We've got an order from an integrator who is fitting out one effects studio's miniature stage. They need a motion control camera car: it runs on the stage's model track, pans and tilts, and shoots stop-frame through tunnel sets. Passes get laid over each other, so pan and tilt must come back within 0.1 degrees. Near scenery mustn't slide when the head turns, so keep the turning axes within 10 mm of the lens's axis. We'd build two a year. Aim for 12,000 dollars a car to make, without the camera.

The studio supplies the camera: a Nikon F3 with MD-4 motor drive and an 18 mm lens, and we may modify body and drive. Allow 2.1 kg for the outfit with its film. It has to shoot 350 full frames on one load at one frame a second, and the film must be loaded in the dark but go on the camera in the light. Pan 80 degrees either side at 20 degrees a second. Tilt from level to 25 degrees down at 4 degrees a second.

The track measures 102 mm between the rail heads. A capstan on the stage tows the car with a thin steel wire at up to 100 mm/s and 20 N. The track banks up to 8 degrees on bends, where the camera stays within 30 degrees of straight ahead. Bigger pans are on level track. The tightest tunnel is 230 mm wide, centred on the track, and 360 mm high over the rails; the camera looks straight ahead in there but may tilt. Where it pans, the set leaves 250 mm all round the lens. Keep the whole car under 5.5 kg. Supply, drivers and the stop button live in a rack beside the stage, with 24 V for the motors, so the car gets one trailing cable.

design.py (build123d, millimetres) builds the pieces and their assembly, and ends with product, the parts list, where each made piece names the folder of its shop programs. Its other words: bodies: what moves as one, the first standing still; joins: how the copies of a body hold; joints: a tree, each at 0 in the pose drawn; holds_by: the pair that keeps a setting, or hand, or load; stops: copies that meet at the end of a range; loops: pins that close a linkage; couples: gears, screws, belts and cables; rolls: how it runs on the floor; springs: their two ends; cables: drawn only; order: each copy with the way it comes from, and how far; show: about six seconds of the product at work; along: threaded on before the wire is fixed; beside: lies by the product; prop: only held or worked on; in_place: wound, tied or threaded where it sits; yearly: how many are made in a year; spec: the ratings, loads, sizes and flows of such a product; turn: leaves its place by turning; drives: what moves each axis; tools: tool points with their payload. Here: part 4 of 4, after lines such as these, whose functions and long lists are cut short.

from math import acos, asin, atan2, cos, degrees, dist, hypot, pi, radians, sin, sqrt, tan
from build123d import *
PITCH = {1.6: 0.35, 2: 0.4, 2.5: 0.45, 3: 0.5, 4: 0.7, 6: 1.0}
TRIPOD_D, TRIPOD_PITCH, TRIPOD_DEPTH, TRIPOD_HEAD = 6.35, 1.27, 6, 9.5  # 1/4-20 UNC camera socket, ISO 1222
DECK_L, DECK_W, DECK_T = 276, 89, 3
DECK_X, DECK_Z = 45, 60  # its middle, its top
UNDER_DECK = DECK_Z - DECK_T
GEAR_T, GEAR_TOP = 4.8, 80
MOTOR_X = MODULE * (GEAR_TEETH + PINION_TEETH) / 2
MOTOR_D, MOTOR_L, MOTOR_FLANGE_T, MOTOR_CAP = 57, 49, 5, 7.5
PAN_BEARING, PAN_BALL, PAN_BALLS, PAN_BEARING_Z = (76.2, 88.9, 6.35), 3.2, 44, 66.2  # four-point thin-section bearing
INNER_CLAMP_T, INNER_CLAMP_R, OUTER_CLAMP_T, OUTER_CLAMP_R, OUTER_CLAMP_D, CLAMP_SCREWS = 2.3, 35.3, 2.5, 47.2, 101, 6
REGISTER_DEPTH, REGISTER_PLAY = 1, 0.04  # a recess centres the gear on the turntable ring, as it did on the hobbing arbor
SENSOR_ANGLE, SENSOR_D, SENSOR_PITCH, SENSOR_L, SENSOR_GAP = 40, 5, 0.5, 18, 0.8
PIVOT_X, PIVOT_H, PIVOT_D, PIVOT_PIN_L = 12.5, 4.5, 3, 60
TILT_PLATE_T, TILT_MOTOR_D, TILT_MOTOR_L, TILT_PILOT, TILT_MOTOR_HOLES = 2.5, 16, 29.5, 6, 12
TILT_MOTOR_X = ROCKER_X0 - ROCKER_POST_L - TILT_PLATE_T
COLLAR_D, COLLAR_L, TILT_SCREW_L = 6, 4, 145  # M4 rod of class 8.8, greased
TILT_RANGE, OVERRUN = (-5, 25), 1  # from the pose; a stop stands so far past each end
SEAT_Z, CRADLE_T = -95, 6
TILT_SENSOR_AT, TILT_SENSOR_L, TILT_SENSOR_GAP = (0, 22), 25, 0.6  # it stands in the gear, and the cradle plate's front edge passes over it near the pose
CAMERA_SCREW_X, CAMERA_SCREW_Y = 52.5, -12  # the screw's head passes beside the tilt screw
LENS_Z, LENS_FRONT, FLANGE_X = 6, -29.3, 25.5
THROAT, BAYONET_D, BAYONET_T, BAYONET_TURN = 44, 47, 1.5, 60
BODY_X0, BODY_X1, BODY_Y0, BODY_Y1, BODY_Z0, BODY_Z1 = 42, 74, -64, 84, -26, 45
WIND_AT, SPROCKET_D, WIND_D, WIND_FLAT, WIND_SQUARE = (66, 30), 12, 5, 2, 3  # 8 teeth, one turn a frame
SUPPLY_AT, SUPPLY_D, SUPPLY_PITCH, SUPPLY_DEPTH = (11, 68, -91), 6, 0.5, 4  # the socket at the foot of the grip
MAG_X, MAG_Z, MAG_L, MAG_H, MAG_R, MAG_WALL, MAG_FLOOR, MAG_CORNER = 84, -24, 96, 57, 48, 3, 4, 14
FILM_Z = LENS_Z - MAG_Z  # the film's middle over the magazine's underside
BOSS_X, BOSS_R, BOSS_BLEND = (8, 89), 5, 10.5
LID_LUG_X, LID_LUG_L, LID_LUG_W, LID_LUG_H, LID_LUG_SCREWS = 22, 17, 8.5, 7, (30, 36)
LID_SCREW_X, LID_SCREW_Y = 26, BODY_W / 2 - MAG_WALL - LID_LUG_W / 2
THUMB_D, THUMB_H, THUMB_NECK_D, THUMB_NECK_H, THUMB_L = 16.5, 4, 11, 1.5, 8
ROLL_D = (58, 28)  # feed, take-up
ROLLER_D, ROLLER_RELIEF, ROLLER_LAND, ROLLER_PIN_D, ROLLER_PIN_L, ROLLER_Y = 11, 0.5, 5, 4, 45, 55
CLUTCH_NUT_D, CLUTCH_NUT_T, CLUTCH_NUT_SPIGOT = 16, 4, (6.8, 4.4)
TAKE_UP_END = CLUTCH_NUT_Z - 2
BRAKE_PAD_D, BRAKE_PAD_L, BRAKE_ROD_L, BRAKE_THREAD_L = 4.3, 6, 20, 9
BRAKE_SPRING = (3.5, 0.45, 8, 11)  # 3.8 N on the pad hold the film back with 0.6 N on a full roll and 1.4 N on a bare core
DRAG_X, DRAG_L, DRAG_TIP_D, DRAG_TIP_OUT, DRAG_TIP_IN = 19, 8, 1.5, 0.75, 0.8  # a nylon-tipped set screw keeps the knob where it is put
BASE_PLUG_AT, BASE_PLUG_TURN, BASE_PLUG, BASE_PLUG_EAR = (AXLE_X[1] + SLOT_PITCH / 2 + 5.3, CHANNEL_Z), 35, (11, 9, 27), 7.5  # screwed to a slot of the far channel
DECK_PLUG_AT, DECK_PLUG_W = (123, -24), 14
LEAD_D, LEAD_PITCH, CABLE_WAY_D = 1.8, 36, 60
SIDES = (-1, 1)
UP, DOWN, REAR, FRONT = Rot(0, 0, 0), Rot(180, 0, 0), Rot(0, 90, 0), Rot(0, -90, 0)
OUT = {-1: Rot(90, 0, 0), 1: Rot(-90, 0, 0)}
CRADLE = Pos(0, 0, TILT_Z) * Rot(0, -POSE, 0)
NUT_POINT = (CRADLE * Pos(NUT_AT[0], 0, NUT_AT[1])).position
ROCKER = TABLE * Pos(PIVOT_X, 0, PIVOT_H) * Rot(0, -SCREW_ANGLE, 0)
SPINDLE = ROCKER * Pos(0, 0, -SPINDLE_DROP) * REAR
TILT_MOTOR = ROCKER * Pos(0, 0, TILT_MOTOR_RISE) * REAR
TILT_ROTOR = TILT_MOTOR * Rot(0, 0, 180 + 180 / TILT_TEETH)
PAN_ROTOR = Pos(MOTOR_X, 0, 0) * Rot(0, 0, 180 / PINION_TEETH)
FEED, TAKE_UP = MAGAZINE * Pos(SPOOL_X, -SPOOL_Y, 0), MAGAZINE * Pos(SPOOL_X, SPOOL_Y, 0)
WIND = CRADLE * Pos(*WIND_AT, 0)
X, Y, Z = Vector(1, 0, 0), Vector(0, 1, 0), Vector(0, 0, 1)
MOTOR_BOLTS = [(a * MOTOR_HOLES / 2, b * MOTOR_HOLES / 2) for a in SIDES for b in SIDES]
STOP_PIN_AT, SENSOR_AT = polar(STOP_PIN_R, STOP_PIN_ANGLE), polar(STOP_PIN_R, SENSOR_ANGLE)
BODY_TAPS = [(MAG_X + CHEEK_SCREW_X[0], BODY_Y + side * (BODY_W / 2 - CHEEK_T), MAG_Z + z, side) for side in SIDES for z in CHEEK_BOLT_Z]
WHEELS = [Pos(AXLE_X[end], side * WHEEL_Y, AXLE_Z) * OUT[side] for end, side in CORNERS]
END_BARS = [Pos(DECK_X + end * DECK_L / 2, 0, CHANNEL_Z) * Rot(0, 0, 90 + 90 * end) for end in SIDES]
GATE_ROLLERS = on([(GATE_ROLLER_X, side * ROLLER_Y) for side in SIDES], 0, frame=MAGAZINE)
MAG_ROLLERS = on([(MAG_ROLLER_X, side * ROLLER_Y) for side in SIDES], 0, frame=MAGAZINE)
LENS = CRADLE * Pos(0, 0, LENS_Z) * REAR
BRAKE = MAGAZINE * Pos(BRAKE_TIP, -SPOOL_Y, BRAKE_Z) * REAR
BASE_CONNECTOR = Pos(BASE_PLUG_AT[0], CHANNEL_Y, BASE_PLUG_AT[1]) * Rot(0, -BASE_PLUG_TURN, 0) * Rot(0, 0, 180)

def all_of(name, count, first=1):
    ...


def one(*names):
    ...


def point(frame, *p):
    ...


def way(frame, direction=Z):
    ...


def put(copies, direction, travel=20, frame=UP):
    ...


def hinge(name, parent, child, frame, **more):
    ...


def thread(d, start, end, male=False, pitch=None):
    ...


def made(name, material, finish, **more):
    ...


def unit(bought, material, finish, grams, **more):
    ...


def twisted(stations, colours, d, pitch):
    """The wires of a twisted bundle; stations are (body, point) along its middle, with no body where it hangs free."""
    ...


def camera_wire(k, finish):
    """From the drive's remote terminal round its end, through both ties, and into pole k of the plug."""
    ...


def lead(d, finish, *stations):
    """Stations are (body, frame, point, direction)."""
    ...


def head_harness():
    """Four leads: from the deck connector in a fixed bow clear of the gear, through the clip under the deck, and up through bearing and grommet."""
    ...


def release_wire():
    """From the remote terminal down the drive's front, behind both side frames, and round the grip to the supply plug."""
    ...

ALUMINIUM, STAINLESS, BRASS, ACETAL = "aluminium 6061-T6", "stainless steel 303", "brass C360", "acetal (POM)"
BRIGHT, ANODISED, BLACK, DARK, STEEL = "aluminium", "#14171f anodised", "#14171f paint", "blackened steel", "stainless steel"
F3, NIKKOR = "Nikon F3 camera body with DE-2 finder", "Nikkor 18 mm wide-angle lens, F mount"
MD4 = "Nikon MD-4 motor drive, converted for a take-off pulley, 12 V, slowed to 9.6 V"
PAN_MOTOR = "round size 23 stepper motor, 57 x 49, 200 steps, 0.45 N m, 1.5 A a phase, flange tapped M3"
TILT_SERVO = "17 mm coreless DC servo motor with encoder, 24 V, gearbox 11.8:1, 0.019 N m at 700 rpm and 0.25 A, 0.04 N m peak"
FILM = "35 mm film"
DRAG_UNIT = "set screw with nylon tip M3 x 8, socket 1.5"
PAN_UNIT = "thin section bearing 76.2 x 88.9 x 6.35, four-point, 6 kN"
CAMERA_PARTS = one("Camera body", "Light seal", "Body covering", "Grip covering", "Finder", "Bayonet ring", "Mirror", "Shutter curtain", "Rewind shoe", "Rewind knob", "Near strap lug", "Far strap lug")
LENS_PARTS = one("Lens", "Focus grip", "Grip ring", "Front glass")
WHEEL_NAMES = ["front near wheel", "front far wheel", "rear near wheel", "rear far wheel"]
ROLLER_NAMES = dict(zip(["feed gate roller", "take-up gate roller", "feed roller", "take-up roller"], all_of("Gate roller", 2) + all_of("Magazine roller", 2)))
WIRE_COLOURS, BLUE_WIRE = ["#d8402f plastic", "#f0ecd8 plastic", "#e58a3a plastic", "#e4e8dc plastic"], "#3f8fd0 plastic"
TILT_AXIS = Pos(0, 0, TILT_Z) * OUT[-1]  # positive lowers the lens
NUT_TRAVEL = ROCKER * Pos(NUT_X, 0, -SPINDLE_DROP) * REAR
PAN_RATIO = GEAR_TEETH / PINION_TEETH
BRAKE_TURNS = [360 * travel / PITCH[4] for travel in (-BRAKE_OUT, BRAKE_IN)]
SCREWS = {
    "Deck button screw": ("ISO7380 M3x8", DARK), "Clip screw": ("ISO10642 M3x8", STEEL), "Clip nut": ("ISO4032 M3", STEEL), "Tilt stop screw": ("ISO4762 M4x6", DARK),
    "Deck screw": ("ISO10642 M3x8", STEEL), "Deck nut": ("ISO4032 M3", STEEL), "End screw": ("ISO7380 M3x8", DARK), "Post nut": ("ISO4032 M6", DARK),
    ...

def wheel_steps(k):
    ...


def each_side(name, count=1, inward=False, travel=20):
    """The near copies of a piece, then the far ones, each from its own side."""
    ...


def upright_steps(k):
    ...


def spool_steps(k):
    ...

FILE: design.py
def shot(travel, pan, tilt, frames, seconds):
    """A move of the car and its head, while so many frames have gone through the gate."""
    turn = lambda d: 360 * frames * SPROCKET_D / d
    film = {"film advance": turn(SPROCKET_D), "feed spool": turn(ROLL_D[0]), **{name: -turn(ROLLER_D) for name in ROLLER_NAMES}}
    return {"move": {"roll": travel, "pan": pan, "tilt": tilt, **film}, "seconds": seconds}


product = {
    "name": "Motion control camera car",
    "yearly": 2,
    "pieces": {
        **{k: v for name in (
            "End bar", "Axle block", "Wheel", "Motor plate", "Pinion stud", "Pinion guard", "Base ring", "Turntable ring", "Inner clamp", "Outer clamp", "Pan stop", "Near upright", "Far upright",
            "Gusset", "Rib", "Rest block", "Near pivot block", "Far pivot block", "Fork", "Cradle plate") for k, v in made(name, ALUMINIUM, BRIGHT).items()},
        **made("Side frame", "aluminium 7075-T6", BRIGHT),  # its slender bars take the tilt drive's push against the nose-down stop
        **{k: v for name in (
            "Rocker", "Tilt motor plate", "Adapter", "Adapter cheek", "Magazine lid", "Pressure plate", "Clutch plate", "Take-up pulley", "Drive pulley", "Clutch hub", "Brake drum", "Brake bar")
            for k, v in made(name, ALUMINIUM, ANODISED).items()},
        **{k: v for name in ("Axle", "Bearing spacer", "Change pinion", "Lock collar", "Trunnion", "Feed spindle", "Spindle spacer") for k, v in made(name, STAINLESS, STEEL).items()},
        **{k: v for name in ("Tilt gear", "Tilt spindle", "Edge guide", "Brake knob") for k, v in made(name, BRASS, "brass").items()},
        **{k: v for name in ("Gate roller", "Magazine roller", "Spool", "Brake pad") for k, v in made(name, ACETAL, "#d9d6cc plastic").items()},
        **{k: v for name in ("Glare pad", "Lid seal", "Clutch felt", "Throat felt", "Window felt") for k, v in made(name, "felt", "black felt").items()},  # the throat felts are of the soft grade SAE F-13
        **made("Deck", ALUMINIUM, BRIGHT, threads=[thread(SENSOR_D, (*SENSOR_AT, 0), (*SENSOR_AT, DECK_T), False, SENSOR_PITCH)]),
        **made("Channel", "steel DC01", "#1c2230 paint"),
        **made("Pinion", "steel C45", DARK),
        **made("Pan gear", "aluminium 7075-T6", "#8d8a90 metal", threads=[thread(SENSOR_D, (*TILT_SENSOR_AT, REGISTER_DEPTH), (*TILT_SENSOR_AT, GEAR_T), False, SENSOR_PITCH)]),
        **made("Tilt nut", "phosphor bronze", "bronze"),
        **made("Gate spring", "stainless steel 304", STEEL),
        **made("Brake spring", "stainless steel 304", STEEL),
        **made("Clutch spring", "spring steel", DARK),
        **made("Magazine shell", ALUMINIUM, ANODISED, threads=[thread(4, (x, 0, MAG_H), (x, 0, MAG_H - 8)) for x in BOSS_X]),
        **made("Lid lug", ALUMINIUM, ANODISED, threads=[thread(4, *[(LID_SCREW_X - LID_LUG_X, LID_LUG_W / 2, a * LID_LUG_H / 2) for a in SIDES])]),
        **made("Thumb screw", "steel C45", DARK, threads=[thread(4, (0, 0, -THUMB_L), (0, 0, -1.9), True)]),
        **made("Take-up spindle", STAINLESS, DARK, threads=[thread(4, (0, 0, TAKE_UP_END), (0, 0, TAKE_UP_END + 8), True)]),
        **made("Clutch nut", ALUMINIUM, ANODISED, threads=[thread(4, (0, 0, 0), (0, 0, CLUTCH_NUT_T + 1))]),
        **{name: {"bought": bought, "finish": finish} for name, (bought, finish) in SCREWS.items()},
        "Chock nut": {"bought": "ISO4035 M8", "finish": "brass", "prop": True},
        "Drag screw": unit(DRAG_UNIT, "steel, 45H", DARK, 0.3, threads=[thread(3, (0, 0, DRAG_TIP_OUT), (0, 0, DRAG_L), True)]),
        "Drag tip": unit(DRAG_UNIT, "PA6", "white plastic", 0.01),
        "Camera screw": unit("socket cap screw 1/4-20 UNC x 1/2", "steel", DARK, 5.5, threads=[thread(TRIPOD_D, (0, 0, 0), (0, 0, -12.7), True, TRIPOD_PITCH)]),
        "Pan motor": unit(PAN_MOTOR, "steel", "#5a7cb0 paint", 520, threads=[thread(3, (*p, 0), (*p, -MOTOR_FLANGE_T)) for p in MOTOR_BOLTS]),
        "Pan motor shaft": unit(PAN_MOTOR, "steel", DARK, 10),
        "Tilt motor": unit(TILT_SERVO, "steel", BLACK, 25, threads=[thread(1.6, *[(0, side * TILT_MOTOR_HOLES / 2, z) for z in (0, -4)]) for side in SIDES]),
        "Tilt motor shaft": unit(TILT_SERVO, "steel", STEEL, 1),
        "Pan bearing inner": unit(PAN_UNIT, "bearing steel", "ground steel", 24),
        "Pan bearing outer": unit(PAN_UNIT, "bearing steel", "ground steel", 26),
        "Pan bearing balls": unit(PAN_UNIT, "steel balls in a brass cage", "brass", 8),
        "Belt": unit("round drive belt 3 mm, endless, 242 long", "polyurethane", "black rubber", 2, flexible=True),  # stretched 3 %: 5 N a strand
        "Home sensor": unit("inductive proximity sensor M5 x 0.5, 10 to 30 V, range 1.5 mm", "stainless steel", STEEL, 4, threads=[thread(SENSOR_D, (0, 0, 0), (0, 0, -SENSOR_L), True, SENSOR_PITCH)]),
        "Tilt sensor": unit("inductive proximity sensor M5 x 0.5, for all metals, 10 to 30 V, range 1 mm", "stainless steel", DARK, 5, threads=[thread(SENSOR_D, (0, 0, 0), (0, 0, -TILT_SENSOR_L), True, SENSOR_PITCH)]),
        "Cable clip": unit("P-clip for 4.4 mm cable, 8 wide, hole 3.4", "PA6", "black plastic", 0.3),
        "Grommet": unit("grommet 5 x 8 x 11, groove 3.8", "rubber NBR", "black rubber", 0.4),
        "Supply plug": unit("3-way keyed angled plug with screw collar M6 x 0.5, 3 A", "brass", DARK, 3, threads=[thread(SUPPLY_D, (0, 0, 0), (SUPPLY_DEPTH, 0, 0), True, SUPPLY_PITCH)]),
        "Base connector": unit("20-way keyed socket with mounting ear, 3 A", "PA6", "black plastic", 5, threads=[thread(3, (0, 0, 0), (0, BASE_PLUG_EAR, 0))]),
        "Deck connector": unit("12-way latching connector pair on an adhesive foot, 2 A", "PA6", "#6b5a45 plastic", 2),
        "Camera plug": unit("3-way keyed plug, 5 A", "PA6", "#f3efd6 plastic", 3),
        "Tie mount": unit("adhesive cable tie mount 27 x 27", "ABS", "black plastic", 2),
        "Mount tie": unit("cable tie 2.5 x 100, nylon, 80 N", "PA6", "black plastic", 0.2, flexible=True),
        "Wire tie": unit("cable tie 2.5 x 100, nylon, 80 N", "PA6", "#e8e6dc plastic", 0.2, flexible=True),
        "Lead tie": unit("cable tie 2.5 x 100, nylon, 80 N", "PA6", "black plastic", 0.2, flexible=True),
        "Rib tie": unit("cable tie 2.5 x 100, nylon, 80 N", "PA6", "black plastic", 0.2, flexible=True),
        "Film": unit(FILM, "acetate", "#4a2f22 plastic", 2, flexible=True, prop=True),
        "Feed roll": unit("roll of " + FILM, "acetate", "#4a2f22 plastic", 97, prop=True),
        "Take-up roll": unit("exposed roll of " + FILM, "acetate", "#4a2f22 plastic", 6, prop=True),
        "Motor drive": unit(MD4, "aluminium", BLACK, 470, threads=[
            thread(SUPPLY_D, SUPPLY_AT, Vector(SUPPLY_AT) + X * (SUPPLY_DEPTH + 1), False, SUPPLY_PITCH),
            thread(TRIPOD_D, *[(CAMERA_SCREW_X, CAMERA_SCREW_Y, SEAT_Z + z) for z in (0, TRIPOD_DEPTH + 1)], False, TRIPOD_PITCH),
            thread(TRIPOD_D, *[(CAMERA_SCREW_X, 0, BODY_Z0 + z) for z in (0, TRIPOD_DEPTH - 1)], True, TRIPOD_PITCH)]),
        "Drive covering": unit(MD4, "PVC", "#232838 rubber", 2),
        "Wind coupling": unit(MD4, "steel", STEEL, 3.5),
        "Camera body": unit(F3, "aluminium", BLACK, 535, threads=[
            thread(TRIPOD_D, *[(CAMERA_SCREW_X, 0, BODY_Z0 + z) for z in (0, TRIPOD_DEPTH)], False, TRIPOD_PITCH),
            *[thread(2, (x, y, z), (x, y - side * 5.5, z)) for x, y, z, side in BODY_TAPS]]),
        "Light seal": unit(F3, "foam", "black rubber", 0.1),
        "Body covering": unit(F3, "PVC", "#232838 rubber", 1),
        "Grip covering": unit(F3, "PVC", "#232838 rubber", 2),
        "Finder": unit(F3, "brass and glass", BLACK, 115),
        "Bayonet ring": unit(F3, "stainless steel", "chrome", 12),
        "Mirror": unit(F3, "glass", "chrome", 4),
        "Shutter curtain": unit(F3, "titanium", "#3c4656 metal", 1),
        "Rewind shoe": unit(F3, "brass", "chrome", 8),
        "Rewind knob": unit(F3, "aluminium", BLACK, 4),
        "Near strap lug": unit(F3, "stainless steel", "chrome", 2),
        "Far strap lug": unit(F3, "stainless steel", "chrome", 2),
        "Sprocket": unit(F3, "aluminium", DARK, 10),
        "Lens": unit(NIKKOR, "aluminium and glass", BLACK, 300),
        "Focus grip": unit(NIKKOR, "rubber", "#232838 rubber", 3),
        "Grip ring": unit(NIKKOR, "aluminium", BRIGHT, 5),
        "Front glass": unit(NIKKOR, "glass", "clear", 32),
    },
    "bodies": {
        "truck": one("Deck"),
        **{name: [f"Wheel-{k + 1}", *all_of("Wheel bearing outer", 2, 2 * k + 1)] for k, name in enumerate(WHEEL_NAMES)},
        "pan rotor": one("Pan motor shaft", "Pinion", "Pinion set screw"),
        "turntable": [
            *one("Pan gear", "Turntable ring", "Pan bearing outer", "Outer clamp", "Gear dowel", "Stop pin", "Glare pad", "Near upright", "Far upright", "Near pivot block", "Far pivot block"),
            *one("Grommet", "Lead tie", "Rib tie", "Tilt sensor", "Tilt stop screw"), "Sensor nut-2",
            *[copy for name, count in (
                ("Outer clamp screw", CLAMP_SCREWS), ("Gear screw", 4), ("Yoke screw", 8), ("Gusset", 2), ("Gusset foot screw", 4), ("Gusset foot nut", 4),
                ("Gusset bolt", 2), ("Gusset bolt nut", 2), ("Rib", 2), ("Rib screw", 2), ("Rest block", 3), ("Rest block screw", 3), ("Rest screw", 3), ("Tilt bearing outer", 2),
                ("Pivot block screw", 4), ("Pivot pin", 2), ("Up stop screw", 2)) for copy in all_of(name, count)]],
        "rocker": [*one("Rocker", "Tilt motor plate", "Tilt motor"), *all_of("Rocker screw", 2), *all_of("Tilt motor screw", 2), *all_of("Spindle bearing outer", 2)],
        "tilt rotor": ["Tilt motor shaft-1", "Tilt gear-2", "Tilt gear set screw-2"],
        "tilt screw": [*one("Tilt spindle", "Tilt screw", "Lock collar", "Tilt gear", "Tilt gear set screw"), "Bearing spacer-5", *all_of("Spindle bearing inner", 2)],
        "tilt nut": one("Tilt nut"),
        "cradle": [
            *CAMERA_PARTS, *LENS_PARTS,
            *one("Cradle plate", "Fork", "Fork set screw", "Camera washer", "Camera screw", "Motor drive", "Drive covering", "Tie mount", "Mount tie", "Wire tie", "Camera plug", "Supply plug", "Adapter", "Pressure plate",
                 "Magazine shell", "Lid seal", "Magazine lid", "Belt", "Brake bar", "Brake pad", "Brake spring", "Drag screw", "Drag tip", "Film"),
            *[copy for name, count in (
                ("Fork pin", 2), ("Side frame", 2), ("Side frame screw", 4), ("Trunnion", 2), ("Trunnion set screw", 2), ("Tilt bearing inner", 2), ("Adapter cheek", 2), ("Body screw", 4), ("Cheek screw", 4), ("Edge guide", 2),
                ("Guide screw", 4), ("Gate spring", 2), ("Roller pin", 4), ("Roller set screw", 2), ("Adapter screw", 4), ("Lid lug", 2), ("Lug screw", 4), ("Thumb screw", 4), ("Spool bearing outer", 4), ("Brake bar screw", 2),
                ("Throat felt", 4), ("Window felt", 2))
              for copy in all_of(name, count)]],
        "wind coupling": one("Wind coupling", "Drive pulley", "Pulley set screw", "Sprocket"),
        "feed spool": one("Feed spindle", "Feed roll", "Spool", "Spool set screw", "Spindle spacer", "Brake drum", "Drum set screw") + all_of("Spool bearing inner", 2),
        "take-up spool": [
            *one("Take-up spindle", "Take-up roll", "Take-up pulley", "Pulley bearing inner", "Pulley bearing outer", "Clutch plate", "Clutch set screw", "Clutch hub", "Clutch spring", "Clutch nut"),
            "Spool-2", "Spool set screw-2", "Spindle spacer-2", *all_of("Clutch felt", 2), *all_of("Spool bearing inner", 2, 3)],
        "brake knob": one("Brake screw", "Brake knob"),
        **{name: [copy] for name, copy in ROLLER_NAMES.items()},
    },
    "joins": [
        # The ball bearings' outer rings are pressed in with retaining compound; only the press is listed
        *[[f"Wheel bearing outer-{k + 1}", f"Wheel-{k // 2 + 1}", "press"] for k in range(8)],
        *[[copy, "Magazine shell-1", "press"] for copy in all_of("Spool bearing outer", 4)], ["Pulley bearing outer-1", "Take-up pulley-1", "press"],
        *[join for k, side in ((1, "Near"), (2, "Far")) for join in (
            [f"Tilt bearing outer-{k}", f"{side} upright-1", "press"], [f"Pivot pin-{k}", f"{side} pivot block-1", "press"],
            [f"Spindle bearing outer-{k}", "Rocker-1", "press"], [f"Fork pin-{k}", "Fork-1", "press"], [f"Roller pin-{k + 2}", "Magazine shell-1", "press"])],
        ["Gear dowel-1", "Turntable ring-1", "press"], ["Stop pin-1", "Pan gear-1", "press"],
        ["Glare pad-1", "Pan gear-1", "glue"], ["Deck connector-1", "Deck-1", "glue"], ["Tie mount-1", "Drive covering-1", "glue"], ["Lid seal-1", "Magazine lid-1", "glue"],
        *[[copy, "Magazine shell-1", "glue"] for copy in all_of("Throat felt", 4)], *[[copy, "Adapter-1", "glue"] for copy in all_of("Window felt", 2)],
        ["Mount tie-1", "Tie mount-1", "tie"], ["Rib tie-1", "Rib-2", "tie"],
        ["Lens-1", "Bayonet ring-1", "snap"],  # a bayonet, turned until the body's sprung pin latches it
        *[[f"Rest screw-{k}", f"Rest block-{k}", "glue"] for k in (1, 2, 3)], ["Brake screw-1", "Brake knob-1", "glue"], ["Tilt screw-1", "Tilt spindle-1", "glue"],
        ["Feed roll-1", "Spool-1", "linked"], ["Take-up roll-1", "Spool-2", "linked"],
    ],
    "joints": [
        *[hinge(name, "truck", name, Pos(wheel.position) * OUT[1]) for name, wheel in zip(WHEEL_NAMES, WHEELS)],
        # The car stands a side slope of 10 degrees within 30 of pan, where the controller keeps it on banked track; at 90 its tail leaves it 4, so that is for level track.
        hinge("pan", "truck", "turntable", Pos(0, 0, PAN_BEARING_Z + PAN_BEARING[2] / 2), range=[-90, 90]),
        hinge("pan rotor", "truck", "pan rotor", Pos(MOTOR_X, 0, UNDER_DECK)),
        hinge("tilt", "turntable", "cradle", TILT_AXIS, range=list(TILT_RANGE)),  # 2 up to 28 down; further up, the fork would meet the pinion
        hinge("rocker", "turntable", "rocker", ROCKER * OUT[-1]),
        hinge("tilt screw", "rocker", "tilt screw", SPINDLE),
        hinge("tilt rotor", "rocker", "tilt rotor", TILT_MOTOR * Pos(0, 0, TILT_MOTOR_X)),
        {**hinge("tilt nut", "rocker", "tilt nut", NUT_TRAVEL), "type": "slide"},
        hinge("film advance", "cradle", "wind coupling", WIND * Pos(0, 0, BODY_Z0)),
        hinge("feed spool", "cradle", "feed spool", FEED),
        hinge("take-up spool", "cradle", "take-up spool", TAKE_UP),
        {**hinge("feed brake", "cradle", "brake knob", BRAKE * DOWN, range=BRAKE_TURNS), "type": "screw", "pitch": PITCH[4], "holds_by": ["Drag tip-1", "Brake screw-1"]},
        *[hinge(name, "cradle", name, frame * Pos(0, 0, FILM_Z)) for name, frame in zip(ROLLER_NAMES, GATE_ROLLERS + MAG_ROLLERS)],
    ],
    "stops": [{"joint": "feed brake", "at": BRAKE_TURNS[1], "between": ["Brake knob-1", "Brake bar-1"]}],
    "springs": [{"copy": "Brake spring-1", "from": ["cradle", point(BRAKE, 0, 0, BRAKE_PAD_L)], "to": ["brake knob", point(BRAKE, 0, 0, BRAKE_PAD_L + BRAKE_SPRING[2])]}],
    "loops": [{"between": ["tilt nut", "cradle"], "at": list(NUT_POINT), "axis": list(Y)}],
    "couples": [
        {"follows": "pan rotor", "drive": "pan", "ratio": -PAN_RATIO, "between": ["Pinion-1", "Pan gear-1"]},
        {"follows": "tilt screw", "drive": "tilt nut", "ratio": -360 / PITCH[4], "between": ["Tilt screw-1", "Tilt nut-1"]},
        {"follows": "tilt rotor", "drive": "tilt screw", "ratio": -1, "between": ["Tilt gear-2", "Tilt gear-1"]},
        {"follows": "take-up spool", "drive": "film advance", "between": ["Take-up pulley-1", "Drive pulley-1"], "belt": "Belt-1"},
    ],
    "rolls": {"along": list(-X), "wheels": [[name, f"Wheel-{k + 1}"] for k, name in enumerate(WHEEL_NAMES)]},
    "beside": ["Chock nut-1"],
    "drives": [
        {"joint": "pan", "by": ["Pan motor-1", "Pan motor shaft-1"], "rated": 4, "peak": 6, "speed": 20, "brake": False},
        # Through the M4 thread, which locks itself, rated and peak ask 0.015 and 0.02 N m of the geared motor at 700 rpm; the cradle's weight is 1.8
        {"joint": "tilt", "by": ["Tilt motor-1", "Tilt motor shaft-1"], "rated": 3, "peak": 4, "speed": 4, "brake": False},
        {"joint": "film advance", "by": ["Motor drive-1", "Wind coupling-1"], "rated": 0.1, "peak": 0.25, "speed": 360, "brake": False},
    ],
    "tools": [{"on": "Cradle plate-1", "at": point(CRADLE, 0, 0, LENS_Z), "payload_kg": 2.1}],
    # The rack beside the set holds supply, drivers, shutter relay and the stop button, which cuts all rails and shorts the pan motor's windings to brake it.
    # Its one cable ends at the base connector, on 19 poles; 12 of them go on in the four twisted leads, through the deck connector and the pan bearing.
    #   24 V, 3 A, fused:  pan driver, 1.5 A a phase -> four cores from the base connector to the pan motor
    #                      tilt servo amplifier, 0.5 A at peak -> red lead, two cores, to the tilt motor
    #   5 V, 0.1 A:        encoder input -> cream lead, four cores, to the tilt motor's encoder
    #   24 V, 0.1 A:       pan's home input -> three cores from the base connector to the home sensor
    #                      tilt's home input -> grey lead, three cores, to the tilt sensor
    #   9.6 V, 2 A, fused: camera regulator and shutter relay -> orange lead (plus, return, release) to the supply plug of the motor drive, which feeds the body;
    #                      a blue wire takes the release on to the remote terminal
    # The white plug takes a hand release for loading and tests, and is free during a shot.
    "cables": [
        *twisted([("truck", p) for p in (
            point(BASE_CONNECTOR, -BASE_PLUG[0] / 2, BASE_PLUG[1] / 2, -BASE_PLUG[2]), (176, 27, 27.7), (185.5, 22, 27), (199.5, 12, 32), (210, 2, 41.7), (213, -6, 51.3), (207.3, -13, 60.2),
            (193, -19, 68), (173, -22, 74), (160, -23, 74.7), (147, -24, 70.7), (DECK_PLUG_AT[0] + 10, DECK_PLUG_AT[1], DECK_Z + 5))], WIRE_COLOURS, LEAD_D, LEAD_PITCH),
        *head_harness(), release_wire(),
        lead(3.2, "black plastic", ("truck", UP, (MOTOR_X + MOTOR_D / 2, 0, 46), X), ("truck", UP, (138, 3, 42), (1, 0.4, -0.25)), ("truck", BASE_CONNECTOR, (0, BASE_PLUG[1], -16), -Y)),
        lead(2, "black plastic", ("truck", UP, (SENSOR_AT[0] + SENSOR_D / 2, SENSOR_AT[1], 52), X), ("truck", UP, (66, 31.3, 50), (1, -0.1, 0)), ("truck", UP, (104, 31, 50), X),
             ("truck", UP, (137, 15, 46.5), (1, -0.1, -0.25)), ("truck", BASE_CONNECTOR, (0, BASE_PLUG[1], -8), -Y)),
        *[camera_wire(k, finish) for k, finish in ((-1, "#d8302f plastic"), (0, BLUE_WIRE), (1, "black plastic"))],
    ],
    "order": [
        put("Deck-1", Z), put("Pan stop-1", Z), put("Stop screw-1", -Z), put("Home sensor-1", -Z, 30), put("Sensor nut-1", -Z),
        put(all_of("Channel", 4), -Z), put(all_of("Deck screw", 6) + all_of("Deck button screw", 2), Z),
        put(all_of("Deck nut", 2) + all_of("Deck nut", 2, 5), -Z, 3) | {"path": [[0, 0, -4.5], [0, -15, 0]]},

        put(all_of("Deck nut", 2, 3) + all_of("Deck nut", 2, 7), -Z, 3) | {"path": [[0, 0, -4.5], [0, 15, 0]]},
        put("Post washer-1", Z), put("Post screw-1", Z), put("Post nut-1", -Z), put(all_of("End bar", 2), -Z), *each_side("End screw", 4),
        put("Base connector-1", -Z, 30), put("Connector screw-1", Y),
        put(all_of("Axle block", 4), -Z), put(all_of("Block nut", 2) + all_of("Block nut", 2, 5), -Y), put(all_of("Block nut", 2, 3) + all_of("Block nut", 2, 7), Y), put(all_of("Block screw", 8), -Z),
        put(all_of("Axle", 2), -Y, 130), put(all_of("Axle set screw", 4), -Z),
        *[step for k in range(4) for step in wheel_steps(k)],
        put("Deck connector-1", Z), put("Clip screw-1", Z), put("Cable clip-1", -Z), put("Clip nut-1", -Z),
        {"group": "motor plate", "steps": [
            put("Motor plate-1", Z), put("Pinion stud-1", Z), put("Stud screw-1", -Z), put(all_of("Pinion guard", 2), Z), put(all_of("Guard screw", 4), -Z)]},
        put("@motor plate", Z),
        put(one("Pan motor", "Pan motor shaft"), -Z, 60), put(all_of("Motor screw", 4), Z),
        put("Pinion-1", Z), put("Pinion set screw-1", X, frame=PAN_ROTOR), put("Change pinion-1", Z), put("Change set screw-1", X),
        put("Base ring-1", Z), put(all_of("Base screw", 4), -Z),
        {"group": "pan bearing", "steps": [
            put("Turntable ring-1", Z), put("Gear dowel-1", Z), put(one("Pan bearing outer", "Pan bearing balls", "Pan bearing inner"), -Z),
            put("Outer clamp-1", -Z), put(all_of("Outer clamp screw", CLAMP_SCREWS), -Z)]},
        put("@pan bearing", Z), put("Inner clamp-1", Z), put(all_of("Inner clamp screw", CLAMP_SCREWS), Z),
        {"group": "yoke", "steps": [
            put("Pan gear-1", Z), put("Stop pin-1", -Z), put("Grommet-1", Z), {"put": ["Lead tie-1"], "in_place": "tied"}, put("Tilt sensor-1", -Z, 30), put("Sensor nut-2", Z),
            put(all_of("Rest block", 3), Z), put(all_of("Rest block screw", 3), -Z), put(all_of("Rest screw", 3), Z), put("Glare pad-1", Z),
            {"group": "tilt drive", "steps": [
                put("Rocker-1", Z), put(["Spindle bearing inner-1", "Spindle bearing outer-1"], Z, frame=SPINDLE), put("Bearing spacer-5", Z, frame=SPINDLE),
                put(["Spindle bearing inner-2", "Spindle bearing outer-2"], Z, frame=SPINDLE), put("Tilt spindle-1", Z, 30, SPINDLE), put("Tilt gear-1", -Z, frame=SPINDLE),
                put("Tilt gear set screw-1", X, frame=SPINDLE),
                {"group": "tilt motor", "steps": [
                    put("Tilt motor plate-1", Z), put(one("Tilt motor", "Tilt motor shaft"), -Z, frame=SPINDLE), put(all_of("Tilt motor screw", 2), Z, frame=SPINDLE),
                    put("Tilt gear-2", Z, frame=SPINDLE), put("Tilt gear set screw-2", X, frame=TILT_ROTOR)]},
                put("@tilt motor", -Z, frame=SPINDLE), put(all_of("Rocker screw", 2), -Z, frame=SPINDLE),
                put("Tilt screw-1", Z, frame=SPINDLE), put("Lock collar-1", Z, TILT_SCREW_L, SPINDLE), put("Tilt nut-1", Z, 80, SPINDLE),
                put("Fork-1", Z, frame=CRADLE), *each_side("Fork pin")]},
            put("@tilt drive", Z, 30),
            *[step for k, side in enumerate(("Near", "Far")) for step in (
                {"group": f"pivot {k + 1}", "steps": [put(f"{side} pivot block-1", Z), put(f"Pivot pin-{k + 1}", Y * SIDES[k], PIVOT_PIN_L)]}, put(f"@pivot {k + 1}", Y * SIDES[k], 75))],
            put(all_of("Pivot block screw", 4), Z),
            *upright_steps(0), *upright_steps(1), put(all_of("Yoke screw", 8), -Z), *each_side("Gusset foot nut", 2), put(all_of("Gusset foot screw", 4), -Z),
            {"put": ["Rib tie-1"], "in_place": "tied"}]},
        put("@yoke", Z, 40), put(all_of("Gear screw", 4), Z, 140),
        {"group": "camera", "steps": [
            put(one("Motor drive", "Drive covering", "Wind coupling"), Z), put("Drive pulley-1", Z, frame=CRADLE), put("Pulley set screw-1", X, frame=CRADLE),
            put("Tie mount-1", -Y), {"put": one("Mount tie", "Wire tie"), "in_place": "tied"}, put("Camera plug-1", -Y), put("Supply plug-1", -X, frame=CRADLE),
            put(CAMERA_PARTS + one("Sprocket"), Z, frame=CRADLE),
            {"group": "magazine", "steps": [
                put("Magazine shell-1", Z), *[put(copy, -X, frame=CRADLE) for copy in all_of("Throat felt", 4)],
                put(all_of("Roller pin", 2, 3), Z, 60, CRADLE), put(all_of("Magazine roller", 2), Z, 60, CRADLE),
                *spool_steps(0), *spool_steps(1),
                put(one("Brake drum", "Clutch plate"), -Z, 30, CRADLE), put("Drum set screw-1", X, frame=CRADLE), put("Clutch set screw-1", X, frame=CRADLE),
                {"group": "pulley", "steps": [put("Take-up pulley-1", Z), put(one("Pulley bearing inner", "Pulley bearing outer"), Z, frame=CRADLE)]},
                *[put(copy, -Z, 30, CRADLE) for copy in ("Clutch felt-1", "@pulley", "Clutch felt-2", "Clutch hub-1", "Clutch spring-1", "Clutch nut-1")],
                {"group": "brake", "steps": [put("Brake bar-1", Z), put("Brake spring-1", -X, frame=CRADLE), put("Brake pad-1", -X, frame=CRADLE)]},
                put("@brake", -Z, frame=CRADLE), put(all_of("Brake bar screw", 2), -Z, frame=CRADLE),
                put("Brake screw-1", X, frame=CRADLE), put("Brake knob-1", X, frame=CRADLE), put(one("Drag screw", "Drag tip"), -Y),
                put(all_of("Lid lug", 2), Z, frame=CRADLE), *each_side("Lug screw", 2),
                {"group": "adapter", "steps": [
                    put("Adapter-1", Z), put(all_of("Gate roller", 2), -X, frame=CRADLE), put(all_of("Roller pin", 2), -Z, 60, CRADLE), put(all_of("Roller set screw", 2), X, frame=CRADLE),
                    put(all_of("Window felt", 2), X, frame=CRADLE), put(all_of("Gate spring", 2), -X, frame=CRADLE), put("Pressure plate-1", -X, frame=CRADLE),
                    put(all_of("Edge guide", 2), -X, frame=CRADLE), put(all_of("Guide screw", 4), -X, frame=CRADLE)]},
                put("@adapter", -X, frame=CRADLE), put(all_of("Adapter screw", 4), -X, frame=CRADLE),
                # The magazine is loaded by itself in the dark: the film goes out by one felt throat, across the open gate and in by the other
                put(one("Feed roll", "Take-up roll"), Z, 60, CRADLE), {"put": ["Film-1"], "in_place": "threaded"},
                {"group": "lid", "steps": [put("Magazine lid-1", Z), put("Lid seal-1", -Z, frame=CRADLE)]}, put("@lid", Z, frame=CRADLE), put(all_of("Thumb screw", 4), Z, frame=CRADLE)]},
            put("@magazine", X, 30, CRADLE), *each_side("Adapter cheek"), *each_side("Cheek screw", 2), *each_side("Body screw", 2),
            {"put": ["Belt-1"], "in_place": "wound"},
            {"group": "cradle", "steps": [put("Cradle plate-1", Z), put(all_of("Side frame", 2), Z, frame=CRADLE), put(all_of("Side frame screw", 4), -Z, frame=CRADLE)]},
            put("@cradle", -Z, 110, CRADLE), put("Camera washer-1", -Z, frame=CRADLE), put("Camera screw-1", -Z, frame=CRADLE)]},
        put("@camera", Z, 140, CRADLE), *each_side("Trunnion", inward=True), put(all_of("Trunnion set screw", 2), Z, frame=CRADLE), put("Tilt stop screw-1", -Y),
        {"put": LENS_PARTS, "from": way(CRADLE, -X), "travel": 50, "turn": {"at": point(LENS), "axis": way(LENS), "angle": BAYONET_TURN}},
        put("Fork set screw-1", -Y),  # with it slack the cradle swings up off the fork, and the screws under it can be reached
        put("Chock nut-1", -Y),
    ],
    "show": [shot(150, 30, 7, 2, 2), shot(300, 0, 14, 4, 2), shot(450, -30, 21, 6, 2)],
    "spec": {
        "grams": 4200,
        "size": [None, None, 275], "volts": 24,
        "loads": [{"joint": "tilt", "newton_metres": 2.5}, {"joint": "pan", "newton_metres": 1.5}, {"on": "End bar-1", "newtons": 20, "way": list(-X), "at": point(END_BARS[0])}],
    },
}
